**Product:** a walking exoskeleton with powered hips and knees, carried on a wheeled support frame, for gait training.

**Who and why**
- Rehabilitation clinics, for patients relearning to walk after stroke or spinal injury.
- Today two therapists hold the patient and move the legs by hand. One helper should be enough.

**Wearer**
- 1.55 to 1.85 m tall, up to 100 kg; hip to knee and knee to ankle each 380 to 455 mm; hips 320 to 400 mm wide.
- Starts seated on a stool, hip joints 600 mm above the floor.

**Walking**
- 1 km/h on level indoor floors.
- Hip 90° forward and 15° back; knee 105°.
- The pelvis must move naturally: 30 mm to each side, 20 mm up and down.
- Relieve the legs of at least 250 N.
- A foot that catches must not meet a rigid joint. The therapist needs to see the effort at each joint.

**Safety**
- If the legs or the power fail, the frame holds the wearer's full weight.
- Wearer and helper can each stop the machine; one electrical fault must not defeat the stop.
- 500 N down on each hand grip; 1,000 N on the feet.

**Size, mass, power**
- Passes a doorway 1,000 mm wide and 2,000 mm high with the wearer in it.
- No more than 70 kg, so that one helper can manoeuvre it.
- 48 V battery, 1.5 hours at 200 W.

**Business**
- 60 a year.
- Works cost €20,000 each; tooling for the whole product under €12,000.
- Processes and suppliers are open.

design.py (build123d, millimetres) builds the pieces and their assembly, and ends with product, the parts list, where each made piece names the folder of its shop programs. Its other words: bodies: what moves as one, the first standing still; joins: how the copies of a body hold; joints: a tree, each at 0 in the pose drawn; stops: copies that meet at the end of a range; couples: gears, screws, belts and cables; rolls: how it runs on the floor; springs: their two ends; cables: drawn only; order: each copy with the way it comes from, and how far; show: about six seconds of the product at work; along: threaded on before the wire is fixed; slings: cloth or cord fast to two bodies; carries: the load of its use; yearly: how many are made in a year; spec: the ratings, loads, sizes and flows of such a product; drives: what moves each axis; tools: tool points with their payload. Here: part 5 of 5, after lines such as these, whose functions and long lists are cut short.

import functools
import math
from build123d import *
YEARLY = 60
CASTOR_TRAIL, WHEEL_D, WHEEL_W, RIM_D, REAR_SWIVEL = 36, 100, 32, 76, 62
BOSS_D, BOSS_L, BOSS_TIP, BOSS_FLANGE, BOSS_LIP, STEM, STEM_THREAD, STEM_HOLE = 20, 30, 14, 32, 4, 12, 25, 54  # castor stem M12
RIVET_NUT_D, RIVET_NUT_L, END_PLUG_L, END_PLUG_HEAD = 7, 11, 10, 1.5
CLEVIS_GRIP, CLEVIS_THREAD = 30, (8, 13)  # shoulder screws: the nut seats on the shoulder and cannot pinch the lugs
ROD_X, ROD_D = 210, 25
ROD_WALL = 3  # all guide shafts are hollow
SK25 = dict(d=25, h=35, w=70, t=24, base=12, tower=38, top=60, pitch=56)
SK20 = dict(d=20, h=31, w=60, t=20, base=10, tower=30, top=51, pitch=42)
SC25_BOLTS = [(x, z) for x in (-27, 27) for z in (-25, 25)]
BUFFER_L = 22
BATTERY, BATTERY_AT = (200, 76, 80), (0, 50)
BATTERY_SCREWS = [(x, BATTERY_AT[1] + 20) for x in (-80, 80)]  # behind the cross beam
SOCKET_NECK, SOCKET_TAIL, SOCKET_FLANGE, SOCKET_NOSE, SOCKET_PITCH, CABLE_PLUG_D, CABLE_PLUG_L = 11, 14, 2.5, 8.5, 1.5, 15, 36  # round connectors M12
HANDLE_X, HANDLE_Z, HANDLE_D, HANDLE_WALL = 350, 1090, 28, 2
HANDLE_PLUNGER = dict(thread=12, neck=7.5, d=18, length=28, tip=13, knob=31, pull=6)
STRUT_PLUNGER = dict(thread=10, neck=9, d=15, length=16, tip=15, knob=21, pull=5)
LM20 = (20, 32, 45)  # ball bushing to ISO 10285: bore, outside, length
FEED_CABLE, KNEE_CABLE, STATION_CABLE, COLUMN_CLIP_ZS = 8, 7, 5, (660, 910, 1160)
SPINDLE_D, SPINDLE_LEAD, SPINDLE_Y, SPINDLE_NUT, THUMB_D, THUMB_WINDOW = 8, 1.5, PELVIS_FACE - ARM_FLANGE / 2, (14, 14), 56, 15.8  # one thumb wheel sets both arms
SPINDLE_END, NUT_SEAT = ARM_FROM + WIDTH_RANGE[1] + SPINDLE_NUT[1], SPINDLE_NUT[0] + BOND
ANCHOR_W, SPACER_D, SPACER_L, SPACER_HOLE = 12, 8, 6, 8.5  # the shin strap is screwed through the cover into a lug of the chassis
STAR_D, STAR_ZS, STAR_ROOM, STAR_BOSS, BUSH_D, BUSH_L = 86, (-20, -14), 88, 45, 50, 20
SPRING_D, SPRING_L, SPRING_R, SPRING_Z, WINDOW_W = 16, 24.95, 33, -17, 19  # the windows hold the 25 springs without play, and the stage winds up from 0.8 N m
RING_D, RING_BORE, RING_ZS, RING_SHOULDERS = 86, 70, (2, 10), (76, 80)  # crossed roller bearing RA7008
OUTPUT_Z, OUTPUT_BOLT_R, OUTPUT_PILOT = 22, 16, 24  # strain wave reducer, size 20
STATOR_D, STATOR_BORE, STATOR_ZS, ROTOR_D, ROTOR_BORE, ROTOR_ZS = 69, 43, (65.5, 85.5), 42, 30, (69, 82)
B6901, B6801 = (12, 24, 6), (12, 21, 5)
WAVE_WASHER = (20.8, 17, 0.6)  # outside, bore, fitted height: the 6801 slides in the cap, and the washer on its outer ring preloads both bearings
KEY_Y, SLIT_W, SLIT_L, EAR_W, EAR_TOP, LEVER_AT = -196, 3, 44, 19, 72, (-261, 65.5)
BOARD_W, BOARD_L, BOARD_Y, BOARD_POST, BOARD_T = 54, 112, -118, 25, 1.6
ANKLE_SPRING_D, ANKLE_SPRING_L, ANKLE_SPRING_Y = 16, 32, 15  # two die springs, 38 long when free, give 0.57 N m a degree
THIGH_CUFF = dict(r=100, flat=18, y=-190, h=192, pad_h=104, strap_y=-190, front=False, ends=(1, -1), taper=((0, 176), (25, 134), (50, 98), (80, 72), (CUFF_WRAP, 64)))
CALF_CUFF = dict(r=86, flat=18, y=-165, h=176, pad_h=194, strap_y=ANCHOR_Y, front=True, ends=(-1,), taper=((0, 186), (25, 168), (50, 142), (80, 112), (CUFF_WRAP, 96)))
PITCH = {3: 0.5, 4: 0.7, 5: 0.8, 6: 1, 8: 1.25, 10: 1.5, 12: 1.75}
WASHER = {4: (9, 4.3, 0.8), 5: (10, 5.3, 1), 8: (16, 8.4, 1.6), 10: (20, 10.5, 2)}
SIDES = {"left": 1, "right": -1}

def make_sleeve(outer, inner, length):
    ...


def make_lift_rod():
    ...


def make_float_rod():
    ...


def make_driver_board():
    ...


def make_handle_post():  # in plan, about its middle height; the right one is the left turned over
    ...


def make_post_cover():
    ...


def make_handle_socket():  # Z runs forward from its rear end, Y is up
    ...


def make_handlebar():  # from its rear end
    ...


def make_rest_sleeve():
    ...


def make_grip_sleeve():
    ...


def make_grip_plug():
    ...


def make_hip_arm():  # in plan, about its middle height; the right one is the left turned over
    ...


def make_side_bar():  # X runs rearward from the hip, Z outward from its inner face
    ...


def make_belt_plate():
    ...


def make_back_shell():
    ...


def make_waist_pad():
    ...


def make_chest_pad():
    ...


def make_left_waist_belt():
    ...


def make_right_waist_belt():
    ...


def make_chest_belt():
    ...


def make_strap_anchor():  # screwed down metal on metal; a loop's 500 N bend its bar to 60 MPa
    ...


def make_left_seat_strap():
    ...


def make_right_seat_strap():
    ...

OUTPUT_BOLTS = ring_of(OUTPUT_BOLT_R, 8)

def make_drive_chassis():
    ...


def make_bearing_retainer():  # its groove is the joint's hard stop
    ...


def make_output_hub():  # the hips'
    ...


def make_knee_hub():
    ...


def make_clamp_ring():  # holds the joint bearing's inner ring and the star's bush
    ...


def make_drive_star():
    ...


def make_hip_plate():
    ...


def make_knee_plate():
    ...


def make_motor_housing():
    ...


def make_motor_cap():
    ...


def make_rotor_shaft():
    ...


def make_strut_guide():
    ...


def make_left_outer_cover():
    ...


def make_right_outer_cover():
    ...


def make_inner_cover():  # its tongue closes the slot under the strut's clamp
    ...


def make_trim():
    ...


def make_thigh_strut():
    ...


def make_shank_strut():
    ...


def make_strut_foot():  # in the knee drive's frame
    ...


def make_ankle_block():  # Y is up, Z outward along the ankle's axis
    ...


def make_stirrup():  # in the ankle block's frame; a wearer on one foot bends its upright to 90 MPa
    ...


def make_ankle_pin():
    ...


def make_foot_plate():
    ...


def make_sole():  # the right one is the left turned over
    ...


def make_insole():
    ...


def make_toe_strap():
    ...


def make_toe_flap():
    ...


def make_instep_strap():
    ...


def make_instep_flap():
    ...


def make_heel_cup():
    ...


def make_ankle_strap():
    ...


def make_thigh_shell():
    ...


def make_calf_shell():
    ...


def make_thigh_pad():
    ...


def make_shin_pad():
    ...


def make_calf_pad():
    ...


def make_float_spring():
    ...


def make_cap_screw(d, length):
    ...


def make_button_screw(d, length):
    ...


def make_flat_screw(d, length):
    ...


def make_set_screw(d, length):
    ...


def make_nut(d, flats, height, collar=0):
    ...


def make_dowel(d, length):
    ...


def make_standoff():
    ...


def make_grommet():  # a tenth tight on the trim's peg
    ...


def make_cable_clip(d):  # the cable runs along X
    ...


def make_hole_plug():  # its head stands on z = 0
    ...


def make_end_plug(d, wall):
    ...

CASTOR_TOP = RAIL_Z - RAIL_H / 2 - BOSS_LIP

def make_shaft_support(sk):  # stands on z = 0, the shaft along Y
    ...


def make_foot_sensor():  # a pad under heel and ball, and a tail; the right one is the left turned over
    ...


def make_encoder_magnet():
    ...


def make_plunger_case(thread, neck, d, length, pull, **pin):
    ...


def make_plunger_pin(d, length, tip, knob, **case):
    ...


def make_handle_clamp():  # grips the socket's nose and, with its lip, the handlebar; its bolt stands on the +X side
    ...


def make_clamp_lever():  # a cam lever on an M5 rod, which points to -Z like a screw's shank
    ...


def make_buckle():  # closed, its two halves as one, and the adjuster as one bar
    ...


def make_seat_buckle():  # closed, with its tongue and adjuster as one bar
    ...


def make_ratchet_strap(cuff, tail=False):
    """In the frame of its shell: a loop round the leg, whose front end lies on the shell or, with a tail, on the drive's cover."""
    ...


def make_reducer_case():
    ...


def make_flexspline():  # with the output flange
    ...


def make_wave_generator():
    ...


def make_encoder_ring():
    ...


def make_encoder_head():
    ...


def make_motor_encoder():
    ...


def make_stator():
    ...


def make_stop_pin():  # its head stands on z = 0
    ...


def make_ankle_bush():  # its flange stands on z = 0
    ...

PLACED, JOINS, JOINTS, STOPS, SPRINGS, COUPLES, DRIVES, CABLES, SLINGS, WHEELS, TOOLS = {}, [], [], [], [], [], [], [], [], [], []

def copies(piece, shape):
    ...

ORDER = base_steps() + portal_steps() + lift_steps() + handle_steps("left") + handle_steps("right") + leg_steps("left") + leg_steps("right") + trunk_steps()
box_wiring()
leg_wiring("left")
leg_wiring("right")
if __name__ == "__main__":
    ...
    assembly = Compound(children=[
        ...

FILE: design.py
        *copies("Leg cable clip", make_cable_clip(FEED_CABLE)),  # Leg cable clip
        *copies("Station cable clip", make_cable_clip(STATION_CABLE)),  # Station cable clip
        *copies("Button screw M4x8", make_button_screw(4, 8)),  # Button screw M4x8
        *copies("Float spring", make_float_spring()),  # Float spring
        *copies("Float rod", make_float_rod()),  # Float rod
        *copies("Set screw M6x8", make_set_screw(6, 8)),  # Set screw M6x8
        *copies("Sway support", make_shaft_support(SK20)),  # Sway support
        *copies("Sway rod plug", make_end_plug(LM20[0], ROD_WALL)),  # Sway rod plug
        *copies("Handle post", make_handle_post()),  # Handle post
        *copies("Post cover", make_post_cover()),  # Post cover
        *copies("Button screw M3x6", make_button_screw(3, 6)),  # Button screw M3x6
        *copies("Cap screw M8x30", make_cap_screw(8, 30)),  # Cap screw M8x30
        *copies("Lift rod", make_lift_rod()),  # Lift rod
        *copies("Lift buffer", make_sleeve(45, ROD_D - 0.6, BUFFER_L)),  # Lift buffer
        *copies("Lift support", make_shaft_support(SK25)),  # Lift support
        *copies("Lift rod plug", make_end_plug(ROD_D, ROD_WALL)),  # Lift rod plug
        *copies("Cap screw M6x18", make_cap_screw(6, 18)),  # Cap screw M6x18
        *copies("Cap screw M8x20", make_cap_screw(8, 20)),  # Cap screw M8x20
        *copies("Handle socket", make_handle_socket()),  # Handle socket
        *copies("Handle clamp", make_handle_clamp()),  # Handle clamp
        *copies("Handlebar", make_handlebar()),  # Handlebar
        *copies("Rest sleeve", make_rest_sleeve()),  # Rest sleeve
        *copies("Grip sleeve", make_grip_sleeve()),  # Grip sleeve
        *copies("Grip plug", make_grip_plug()),  # Grip plug
        *copies("Plunger case", make_plunger_case(**HANDLE_PLUNGER)),  # Plunger case
        *copies("Plunger pin", make_plunger_pin(**HANDLE_PLUNGER)),  # Plunger pin
        *copies("Cap screw M6x80", make_cap_screw(6, 80)),  # Cap screw M6x80
        *copies("Handlebar plug", make_end_plug(HANDLE_D, HANDLE_WALL)),  # Handlebar plug
        *copies("Hip arm", make_hip_arm()),  # Hip arm
        *copies("Washer M8", make_sleeve(*WASHER[8])),  # Washer M8
        *copies("Cap screw M8x40", make_cap_screw(8, 40)),  # Cap screw M8x40
        *copies("Side bar", make_side_bar()),  # Side bar
        *copies("Button screw M8x20", make_button_screw(8, 20)),  # Button screw M8x20
        *copies("Output hub", make_output_hub()),  # Output hub
        *copies("Knee hub", make_knee_hub()),  # Knee hub
        *copies("Star bush", make_sleeve(BUSH_D, STAR_BOSS, BUSH_L)),  # Star bush
        *copies("Bearing retainer", make_bearing_retainer()),  # Bearing retainer
        *copies("Joint bearing inner", make_sleeve(77.9, RING_BORE, RING_ZS[1] - RING_ZS[0])),  # Joint bearing inner
        *copies("Joint bearing outer", make_sleeve(RING_D, 78, RING_ZS[1] - RING_ZS[0])),  # Joint bearing outer
        *copies("Dowel 6x20", make_dowel(6, 20)),  # Dowel 6x20
        *copies("Stop pin", make_stop_pin()),  # Stop pin
        *copies("Clamp ring", make_clamp_ring()),  # Clamp ring
        *copies("Encoder ring", make_encoder_ring()),  # Encoder ring
        *copies("Cap screw M4x14", make_cap_screw(4, 14)),  # Cap screw M4x14
        *copies("Cap screw M3x12", make_cap_screw(3, 12)),  # Cap screw M3x12
        *copies("Drive chassis", make_drive_chassis()),  # Drive chassis
        *copies("Cap screw M4x16", make_cap_screw(4, 16)),  # Cap screw M4x16
        *copies("Encoder head", make_encoder_head()),  # Encoder head
        *copies("Reducer case", make_reducer_case()),  # Reducer case
        *copies("Flexspline", make_flexspline()),  # Flexspline
        *copies("Wave generator", make_wave_generator()),  # Wave generator
        *copies("Motor housing", make_motor_housing()),  # Motor housing
        *copies("Stator", make_stator()),  # Stator
        *copies("Rotor", make_sleeve(ROTOR_D, ROTOR_BORE, ROTOR_ZS[1] - ROTOR_ZS[0])),  # Rotor
        *copies("Rotor shaft", make_rotor_shaft()),  # Rotor shaft
        *copies("Encoder magnet", make_encoder_magnet()),  # Encoder magnet
        *copies("Bearing 6901 inner", make_sleeve(15.8, B6901[0], B6901[2])),  # Bearing 6901 inner
        *copies("Bearing 6901 outer", make_sleeve(B6901[1], 15.9, B6901[2])),  # Bearing 6901 outer
        *copies("Bearing 6801 inner", make_sleeve(14.9, B6801[0], B6801[2])),  # Bearing 6801 inner
        *copies("Bearing 6801 outer", make_sleeve(B6801[1], 15, B6801[2])),  # Bearing 6801 outer
        *copies("Wave washer", make_sleeve(*WAVE_WASHER)),  # Wave washer
        *copies("Motor cap", make_motor_cap()),  # Motor cap
        *copies("Flat screw M5x60", make_flat_screw(5, 60)),  # Flat screw M5x60
        *copies("Cap screw M4x10", make_cap_screw(4, 10)),  # Cap screw M4x10
        *copies("Motor encoder", make_motor_encoder()),  # Motor encoder
        *copies("Cap screw M3x8", make_cap_screw(3, 8)),  # Cap screw M3x8

        *copies("Drive star", make_drive_star()),  # Drive star
        *copies("Die spring", make_sleeve(SPRING_D, SPRING_D / 2, SPRING_L)),  # Die spring
        *copies("Cap screw M6x16", make_cap_screw(6, 16)),  # Cap screw M6x16
        *copies("Strut guide", make_strut_guide()),  # Strut guide
        *copies("Thigh strut", make_thigh_strut()),  # Thigh strut
        *copies("Cap screw M6x8", make_cap_screw(6, 8)),  # Cap screw M6x8
        *copies("Cap screw M5x25", make_cap_screw(5, 25)),  # Cap screw M5x25
        *copies("Standoff M3x25", make_standoff()),  # Standoff M3x25
        *copies("Driver board", make_driver_board()),  # Driver board
        *copies("Left outer cover", make_left_outer_cover()),  # Left outer cover
        *copies("Trim", make_trim()),  # Trim
        *copies("Trim grommet", make_grommet()),  # Trim grommet
        *copies("Thigh ratchet", make_ratchet_strap(THIGH_CUFF)),  # Thigh ratchet
        *copies("Button screw M3x8", make_button_screw(3, 8)),  # Button screw M3x8
        *copies("Inner cover", make_inner_cover()),  # Inner cover
        *copies("Clamp lever", make_clamp_lever()),  # Clamp lever
        *copies("Strut plunger case", make_plunger_case(**STRUT_PLUNGER)),  # Strut plunger case
        *copies("Strut plunger pin", make_plunger_pin(**STRUT_PLUNGER)),  # Strut plunger pin
        *copies("Lock nut M5", make_nut(5, 8, 4.7, 1.5)),  # Lock nut M5
        *copies("Thigh shell", make_thigh_shell()),  # Thigh shell
        *copies("Thigh pad", make_thigh_pad()),  # Thigh pad
        *copies("Washer M5", make_sleeve(*WASHER[5])),  # Washer M5
        *copies("Button screw M5x12", make_button_screw(5, 12)),  # Button screw M5x12
        *copies("Hip plate", make_hip_plate()),  # Hip plate
        *copies("Cap screw M5x20", make_cap_screw(5, 20)),  # Cap screw M5x20
        *copies("Shank strut", make_shank_strut()),  # Shank strut
        *copies("Shin ratchet", make_ratchet_strap(CALF_CUFF, tail=True)),  # Shin ratchet
        *copies("Strap spacer", make_sleeve(SPACER_D, 4.3, SPACER_L)),  # Strap spacer
        *copies("Button screw M4x20", make_button_screw(4, 20)),  # Button screw M4x20
        *copies("Hole plug", make_hole_plug()),  # Hole plug
        *copies("Calf shell", make_calf_shell()),  # Calf shell
        *copies("Shin pad", make_shin_pad()),  # Shin pad
        *copies("Calf pad", make_calf_pad()),  # Calf pad
        *copies("Knee plate", make_knee_plate()),  # Knee plate
        *copies("Strut foot", make_strut_foot()),  # Strut foot
        *copies("Button screw M6x55", make_button_screw(6, 55)),  # Button screw M6x55
        *copies("Lock nut M6", make_nut(6, 10, 5.2, 1.8)),  # Lock nut M6
        *copies("Foot plate", make_foot_plate()),  # Foot plate
        *copies("Insole", make_insole()),  # Insole
        *copies("Sole", make_sole()),  # Sole
        *copies("Foot sensor", make_foot_sensor()),  # Foot sensor
        *copies("Toe strap", make_toe_strap()),  # Toe strap
        *copies("Toe flap", make_toe_flap()),  # Toe flap
        *copies("Instep strap", make_instep_strap()),  # Instep strap
        *copies("Instep flap", make_instep_flap()),  # Instep flap
        *copies("Heel cup", make_heel_cup()),  # Heel cup
        *copies("Ankle strap", make_ankle_strap()),  # Ankle strap
        *copies("Washer M4", make_sleeve(*WASHER[4])),  # Washer M4
        *copies("Stirrup", make_stirrup()),  # Stirrup
        *copies("Ankle block", make_ankle_block()),  # Ankle block
        *copies("Ankle bush", make_ankle_bush()),  # Ankle bush
        *copies("Ankle spring", make_sleeve(ANKLE_SPRING_D, ANKLE_SPRING_D / 2, ANKLE_SPRING_L)),  # Ankle spring
        *copies("Ankle pin", make_ankle_pin()),  # Ankle pin
        *copies("Flat screw M5x12", make_flat_screw(5, 12)),  # Flat screw M5x12
        *copies("Button screw M6x60", make_button_screw(6, 60)),  # Button screw M6x60
        *copies("Right outer cover", make_right_outer_cover()),  # Right outer cover
        *copies("Back shell", make_back_shell()),  # Back shell
        *copies("Chest belt", make_chest_belt()),  # Chest belt
        *copies("Chest pad", make_chest_pad()),  # Chest pad
        *copies("Buckle", make_buckle()),  # Buckle
        *copies("Seat buckle", make_seat_buckle()),  # Seat buckle
        *copies("Strap anchor", make_strap_anchor()),  # Strap anchor
        *copies("Flat screw M5x16", make_flat_screw(5, 16)),  # Flat screw M5x16
        *copies("Left waist belt", make_left_waist_belt()),  # Left waist belt
        *copies("Waist pad", make_waist_pad()),  # Waist pad
        *copies("Right waist belt", make_right_waist_belt()),  # Right waist belt
        *copies("Left seat strap", make_left_seat_strap()),  # Left seat strap
        *copies("Right seat strap", make_right_seat_strap()),  # Right seat strap
        *copies("Belt plate", make_belt_plate()),  # Belt plate
        *copies("Flat screw M5x20", make_flat_screw(5, 20)),  # Flat screw M5x20
    ])


# ================================================================ The product

STEEL, ALU, SHEET, HARD = "mild steel S235", "aluminium 6061-T6", "aluminium 5052-H32", "hardened shaft steel"
WHITE, BLACK, ANODISED, CLOTH = "white paint", "#1c1d1f paint", "#1c1d1f anodised", "#17181b plastic"
MADE = {
    (STEEL, WHITE): ["Castor boss", "Beam pad", "Column foot", "Top member", "Lower member", "Lift lug", "Push handle"],
    ("structural steel S355", WHITE): ["Base rail", "Cross beam", "Column", "Column sleeve"],
    ("alloy steel 42CrMo4", WHITE): ["Handlebar"],
    (ALU, WHITE): ["Rod pad", "Handle socket", "Pelvis beam", "Hip arm"],
    (SHEET, WHITE): ["Box body", "Box cover", "Battery door"],
    (ALU, "aluminium"): ["Tie bar", "Lift fork", "Motor housing", "Motor cap"],
    (ALU, "#4d535c anodised"): ["Handle post", "Post cover"],
    (ALU, ANODISED): ["Sway block", "Back post", "Post cleat", "Width wheel", "Belt plate", "Drive chassis", "Knee plate", "Strut guide", "Thigh strut", "Shank strut", "Strut foot", "Ankle block", "Thigh shell", "Calf shell"],
    (SHEET, ANODISED): ["Foot plate", "Strap anchor"],
    ("aluminium 7075-T6", ANODISED): ["Side bar", "Hip plate", "Bearing retainer", "Output hub", "Knee hub", "Drive star", "Stirrup"],
    ("aluminium 7075-T6", "aluminium"): ["Carriage plate", "Clamp ring", "Rotor shaft"],
    ("bearing steel 100Cr6", "blackened steel"): ["Ankle pin"],
    (HARD, "chrome"): ["Lift rod", "Sway rod", "Float rod"],
    ("spring steel", "zinc steel"): ["Float spring"],
    ("PA12", "white plastic"): ["Rail cap", "Column cap"],
    ("ABS", "#1c1d1f plastic"): ["Left outer cover", "Right outer cover", "Inner cover"],
    ("ABS", "#c9ccd0 paint"): ["Trim"],
    ("ABS", "white plastic"): ["Grip plug", "Push plug"],
    ("foam", "#85888a plastic"): ["Rest sleeve", "Grip sleeve"],
    ("ABS", CLOTH): ["Back shell", "Heel cup"],
    ("foam", CLOTH): ["Waist pad", "Chest pad", "Thigh pad", "Shin pad", "Calf pad", "Insole"],
    ("fabric", CLOTH): ["Left waist belt", "Right waist belt", "Chest belt", "Left seat strap", "Right seat strap", "Toe strap", "Toe flap", "Instep strap", "Instep flap", "Ankle strap"],
    ("rubber", "black rubber"): ["Sole"],
    ("FR4", "green plastic"): ["Main board", "Driver board"],
}


def thread(male, d, start, end, pitch=None):
    return {"male": male, "d": d, "pitch": pitch or PITCH[d], "from": list(start), "to": list(end)}


def unit(name, material, finish, grams, *threads):
    return {"bought": name, "material": material, "finish": finish, "grams": grams, **({"threads": list(threads)} if threads else {})}


CASTOR = "swivel castor 100 mm, 100 kg, M12 stem, with total brake"
ACTUATOR = "track linear actuator 48 V 2 A, 2500 N, 525 mm stroke, self-locking, with potentiometer, end switches, backup nut and hand lowering"
MOTOR = "frameless servo motor 69 x 20, 48 V 270 W, 0.74 N m at 7 A, 14 A peak, 3500 rpm, 0.47 ohm, with winding thermistor"
REDUCER = "strain wave reducer size 20, 100:1, rated 52 N m, peak 107 N m, sealed unit"
JOINT_BEARING = "crossed roller bearing RA7008UU, 70 x 86 x 8"
PLUNGER = "index plunger M{thread}, pin 6, with spring and knob"
STATION = "operator station with two-channel emergency stop and three keys, 48 V 2 A"
BUS, SIGNAL = "M12 hybrid, 2 x 20 A and 4 signal contacts, keyed", "M12, 12 contacts 2 A, each with its own key"
PANEL_THREAD = thread(True, 12, (0, 0, -10), (0, 0, 0), 1.5)
SOCKET_THREADS = thread(True, 12, (0, 0, -SOCKET_NECK), (0, 0, 0), SOCKET_PITCH), thread(True, 12, (0, 0, SOCKET_NOSE), (0, 0, SOCKET_FLANGE), 1)
PLUG_THREAD = thread(False, 12, (0, 0, SOCKET_FLANGE), (0, 0, SOCKET_NOSE), 1)
NUT_THREAD = thread(False, SPINDLE_D, (0, 0, 0), (0, 0, SPINDLE_NUT[1]), SPINDLE_LEAD)
BOUGHT = {
    "Castor stem": unit(CASTOR, "steel", "zinc steel", 110, thread(True, STEM, (0, 0, CASTOR_TOP + 22), (0, 0, CASTOR_TOP))),
    "Castor fork": unit(CASTOR, "steel", "#27343c paint", 270),
    "Castor wheel": unit(CASTOR, "PP", "#d9cba8 plastic", 95),
    "Castor tyre": unit(CASTOR, "TPU", "#303236 plastic", 105),
    "Actuator case": unit(ACTUATOR, "aluminium", WHITE, 2400),
    "Actuator slider": unit(ACTUATOR, "PA6-GF30", "black plastic", 260),
    "Lift support": unit("shaft support SK25 with clamp screw", "aluminium", "aluminium", 130),
    "Sway support": unit("shaft support SK20 with clamp screw", "aluminium", "aluminium", 70),
    "Inner support": unit("shaft support SK20 with clamp screw, black", "aluminium", ANODISED, 70),
    "Bushing block": unit("linear bearing block 25, size SC25, with heavy-duty ball bushing, 7.3 kN", "aluminium", "aluminium", 520, *[thread(False, 8, (x, y, 0), (x, y, 18)) for x, y in SC25_BOLTS]),
    **{f"{axis} bushing": unit("heavy-duty self-aligning linear ball bushing 20 x 32 x 45, 4.4 kN", "steel", "steel", 66) for axis in ("Sway", "Float")},
    "Float buffer": unit("self-adhesive polyurethane buffer strip 70 x 7 x 6", "TPU", "black plastic", 4),
    "Width spindle": unit("right- and left-hand trapezoidal spindle Tr8 x 1.5, 228 long", "stainless steel", "stainless steel", 75, *[thread(True, SPINDLE_D, (0, 0, k * SPINDLE_END), (0, 0, k * 20), SPINDLE_LEAD) for k in (1, -1)]),
    "Width nut": unit("round trapezoidal nut Tr8 x 1.5, 14 x 14", "bronze", "brass", 13, NUT_THREAD),
    "Left-hand width nut": unit("round trapezoidal nut Tr8 x 1.5 left-hand, 14 x 14", "bronze", "brass", 13, NUT_THREAD),
    "Lift buffer": unit("polyurethane buffer sleeve 25 x 45 x 22", "TPU", "#c9b85a plastic", 29),
    "Sway buffer": unit("polyurethane buffer sleeve 20 x 40 x 22", "TPU", "#c9b85a plastic", 24),
    "Handle clamp": unit("quick-release stepped tube clamp 35 / 28", "aluminium", BLACK, 50),
    **{f"{name} case": unit(PLUNGER.format(**sizes), "steel", "blackened steel", grams, thread(True, sizes["thread"], (0, 0, -sizes["neck"]), (0, 0, 0)))
       for name, sizes, grams in (("Plunger", HANDLE_PLUNGER, 30), ("Strut plunger", STRUT_PLUNGER, 18))},
    **{f"{name} pin": unit(PLUNGER.format(**sizes), "steel", "black plastic", grams) for name, sizes, grams in (("Plunger", HANDLE_PLUNGER, 15), ("Strut plunger", STRUT_PLUNGER, 10))},
    "Clamp lever": unit("quick-release cam lever M5 x 26", "aluminium", BLACK, 18, thread(True, 5, (0, 0, -EAR_W - 7), (0, 0, -EAR_W + 6))),
    "Stop station": unit(STATION, "PC", "#e3c21c plastic", 80),
    "Stop button": unit(STATION, "PC", "red plastic", 20),
    "Battery": unit("lithium battery pack 48 V 8 Ah, 40 A, 60 A peak, with protection board and thermistor, in a case with a plug and threaded inserts", "ABS V0", "black plastic", 2100, *[thread(False, 5, (x, y - BATTERY_AT[1], 0), (x, y - BATTERY_AT[1], 10)) for x, y in BATTERY_SCREWS]),
    "Contactor": unit("DC contactor 48 V 60 A, coil 48 V 2 W", "PBT-GF30 V0", "black plastic", 120),
    "Brake resistor": unit("aluminium-housed resistor 22 ohm 25 W", "aluminium", "brass", 16),
    "Main switch": unit("snap-in rocker switch 60 V DC 3 A", "PA6", "black plastic", 6),
    "Fuse holder": unit("panel fuse holder with slow fuse 6.3 x 32, 30 A 125 V DC", "PBT-GF30 V0", "black plastic", 14, PANEL_THREAD),
    "Logic fuse holder": unit("panel fuse holder with fuse 6.3 x 32, 2 A 125 V DC", "PBT-GF30 V0", "black plastic", 14, PANEL_THREAD),
    "Aerial": unit("stub aerial 2.4 GHz, M12, with lead", "ASA", "black plastic", 12, PANEL_THREAD),
    **{f"{name} socket": unit("panel socket " + kind, "brass", "nickel", 12, *SOCKET_THREADS) for name, kind in (("Bus", BUS), ("Signal", SIGNAL))},
    **{f"{name} plug": unit("moulded cable plug " + kind, "PA6", "black plastic", 14, PLUG_THREAD) for name, kind in (("Bus", BUS), ("Signal", SIGNAL))},
    "Terminator plug": unit("terminator plug 120 ohm, " + BUS, "PA6", "black plastic", 10, PLUG_THREAD),
    "Charge socket": unit("keyed charging socket 60 V 5 A with inhibit contact", "brass", "nickel", 12, PANEL_THREAD),
    "Motion sensor": unit("inertial sensor module 5 V 0.3 W, RS-485", "aluminium", BLACK, 20),
    "Foot sensor": unit("force sensing resistor film with heel and ball pads", "PET", "black plastic", 2),
    "Buckle": unit("side release buckle with adjuster for 50 mm webbing", "acetal (POM)", "black plastic", 24),
    "Seat buckle": unit("screw-on harness buckle with adjuster for 50 mm webbing, 3 kN", "aluminium", BLACK, 60),
    "Thigh ratchet": unit("ratchet buckle with ladder and tongue straps 18 mm", "TPU", "#2c2d30 plastic", 55),
    "Shin ratchet": unit("ratchet buckle with long ladder and tongue straps 18 mm", "TPU", "#2c2d30 plastic", 62),
    "Stator": unit(MOTOR, "electrical steel", "copper", 175),
    "Rotor": unit(MOTOR, "steel", "steel", 55),
    "Reducer case": unit(REDUCER, "steel", "steel", 380),
    "Flexspline": unit(REDUCER, "steel", "steel", 190, *[thread(False, 6, (x, y, OUTPUT_Z), (x, y, OUTPUT_Z + 11)) for x, y in OUTPUT_BOLTS]),
    "Wave generator": unit(REDUCER, "steel", "steel", 70),
    "Joint bearing inner": unit(JOINT_BEARING, "bearing steel", "steel", 48),
    "Joint bearing outer": unit(JOINT_BEARING, "bearing steel", "steel", 52),
    "Star bush": unit("polymer plain bush 45 x 50 x 20", "acetal (POM)", "grey plastic", 10),
    "Die spring": unit("die spring ISO 10243, 16 x 25, red, 118 N/mm, matched in length", "spring steel", "red paint", 16),
    "Wave washer": {**unit("wave washer for bearing 6801, 17 x 20.8 x 0.3, three waves, 1.0 high when free, 25 N at 0.6", "spring steel", "steel", 0.3), "flexible": True},
    "Encoder ring": unit("absolute magnetic encoder ring 52 x 76", "stainless steel", "steel", 45),
    "Encoder head": unit("absolute encoder read head 5 V 0.5 W, 19 bit", "aluminium", "black plastic", 5),
    "Motor encoder": unit("on-axis magnetic encoder module 5 V 0.1 W, 14 bit", "FR4", "green plastic", 5),
    "Encoder magnet": {"bought": "MAGNET 6x3"},
    "Ankle spring": unit("die spring ISO 10243, 16 x 38, red, 72 N/mm", "spring steel", "red paint", 23),
    "Shoulder screw": unit("socket shoulder screw ISO 7379, 10 x 30, M8", "steel", "blackened steel", 32, thread(True, CLEVIS_THREAD[0], (0, 0, -CLEVIS_GRIP - CLEVIS_THREAD[1]), (0, 0, -CLEVIS_GRIP))),
    "Ankle bush": unit("flanged steel-backed PTFE bush 12 x 14 x 12, 250 MPa", "steel", "steel", 5),
    "Stop pin": unit("hardened headed pin 6 x 8, head 8 x 2", "bearing steel", "steel", 3),
    "Strap spacer": unit("spacer sleeve 4.3 x 8 x 6", "aluminium", BLACK, 0.6),
    "Hole plug": unit("ribbed plug for a hole of 8.5", "TPE", "#1c1d1f plastic", 0.3),
    "Bolt cap": unit("domed cover cap for an M10 socket head", "TPE", "white plastic", 2),
    "Trim grommet": unit("rubber grommet 4.5 x 8 for a wall of 2", "rubber", "black rubber", 0.4),
    **{f"{name} cable clip": unit(f"P-clip for cable {d}", "PA6", "black plastic", 1) for name, d in (("Leg", FEED_CABLE), ("Station", STATION_CABLE))},
    "Adhesive clip": unit("self-adhesive clip 19 x 19 for cable 5", "PA6", "white plastic", 1),
    "Standoff M3x25": unit("hex standoff M3 x 25, male-female", "aluminium", "aluminium", 2, thread(True, 3, (0, 0, -6), (0, 0, 0)), thread(False, 3, (0, 0, BOARD_POST), (0, 0, BOARD_POST - 6))),
    "Rivet nut": unit("blind rivet nut M5, reduced head, knurled", "steel", "zinc steel", 2, thread(False, 5, (0, 0, 0), (0, 0, -RIVET_NUT_L))),
    **{f"{tube} plug": unit(f"ribbed plug for round tube {d}", "TPE", "#c9ccd0 plastic", 2) for tube, d in (("Sway rod", LM20[0]), ("Lift rod", ROD_D), ("Handlebar", HANDLE_D))},
    "Panel nut": unit("panel lock nut M12 x 1.5", "brass", "nickel", 2, thread(False, 12, (0, 0, 0), (0, 0, 3), 1.5)),
    **{f"Bearing {n} {ring}": {"bought": f"BEARING {n}"} for n in (6901, 6801) for ring in ("inner", "outer")},
}
STANDARD = {"Cap screw": "ISO4762", "Button screw": "ISO7380", "Flat screw": "ISO10642", "Set screw": "ISO4026", "Lock nut": "ISO10511", "Washer": "ISO7089", "Dowel": "ISO2338",
            "Clinch nut": "CLINCH", "Clinch standoff": "STANDOFF"}
DARK = ("Washer M4", "Button screw M4x20", "Button screw M4x8", "Button screw M6x55", "Button screw M6x60", "Cap screw M6x16", "Cap screw M5x20", "Cap screw M8x20", "Lock nut M5", "Lock nut M6")
for piece in PLACED:
    kind, _, size = piece.rpartition(" ")
    if kind in STANDARD:
        BOUGHT[piece] = {"bought": f"{STANDARD[kind]} {size}", "finish": "blackened steel" if piece in DARK else "zinc steel"}

BODIES = {"frame": []}
for piece, places in PLACED.items():
    for k, (_, body) in enumerate(places):
        BODIES.setdefault(body, []).append(f"{piece}-{k + 1}")


def stride(swing, stance, roll):
    """Half a gait cycle: one leg swings through while the other pushes the frame on, and rolls over its toe."""
    s, pose = SIDES[swing], lambda side, *angles: {f"{side} {name}": v for name, v in zip(("hip", "knee", "ankle"), angles)}
    return [{"move": {**pose(swing, 22, 60, 6), **pose(stance, 0, 8, 8), "sway": -22 * s, "float": 12, "roll": roll - 240}, "seconds": 0.5},
            {"move": {**pose(swing, 24, 8, -10), **pose(stance, -14, 8, 16), "sway": 0, "float": -8, "roll": roll - 80}, "seconds": 0.5},
            {"move": {**pose(swing, 20, 16, -4), **pose(stance, -12, 40, 12), "sway": 14 * s, "float": 4, "roll": roll}, "seconds": 0.25}]


def crouch(lift, hip, knee, seconds):
    """Sitting down and getting up, with the soles level."""
    return {"move": {"lift": lift, **{f"{side} {name}": v for side in SIDES for name, v in (("hip", hip), ("knee", knee), ("ankle", knee - hip))}}, "seconds": seconds}


LEG_REST = {f"{side} {name}": 0 for side in SIDES for name in ("hip", "knee", "ankle")}
product = {
    "name": "Lower-limb rehabilitation exoskeleton on a wheeled support frame",
    "yearly": YEARLY,
    "pieces": {**{piece: {"folder": piece.lower().replace(" ", "_"), "material": material, "finish": finish} for (material, finish), pieces in MADE.items() for piece in pieces}, **BOUGHT},
    "bodies": BODIES,
    "joins": JOINS,
    "joints": JOINTS,
    "stops": STOPS,
    "springs": SPRINGS,
    "couples": COUPLES,
    "slings": SLINGS,
    "drives": DRIVES,
    "tools": TOOLS,
    "cables": CABLES,
    "rolls": {"along": [0, -1, 0], "wheels": WHEELS},
    "order": ORDER,
    "show": [{"move": {"left rear swivel": REAR_SWIVEL, "right rear swivel": REAR_SWIVEL}, "seconds": 0.4},
             *stride("left", "right", 400), *stride("right", "left", 800),
             {"move": {**LEG_REST, "sway": 0, "float": 0, "roll": 950}, "seconds": 0.6},
             crouch(-58, 30, 42, 0.4), crouch(-340, 80, 92, 0.7), crouch(-58, 30, 42, 0.7), crouch(0, 0, 0, 0.4)],
    "carries": [{"on": ["Foot plate-1", "Foot plate-2"], "newtons": 1000}],
    "spec": {"grams": 68000, "volts": 48, "watts": 200, "run_hours": 1.5,
             "loads": [{"on": f"Handlebar-{k}", "newtons": 500, "way": [0, 0, -1], "at": [s * HANDLE_X, -400, HANDLE_Z + 95]} for k, s in ((1, 1), (2, -1))]},
}
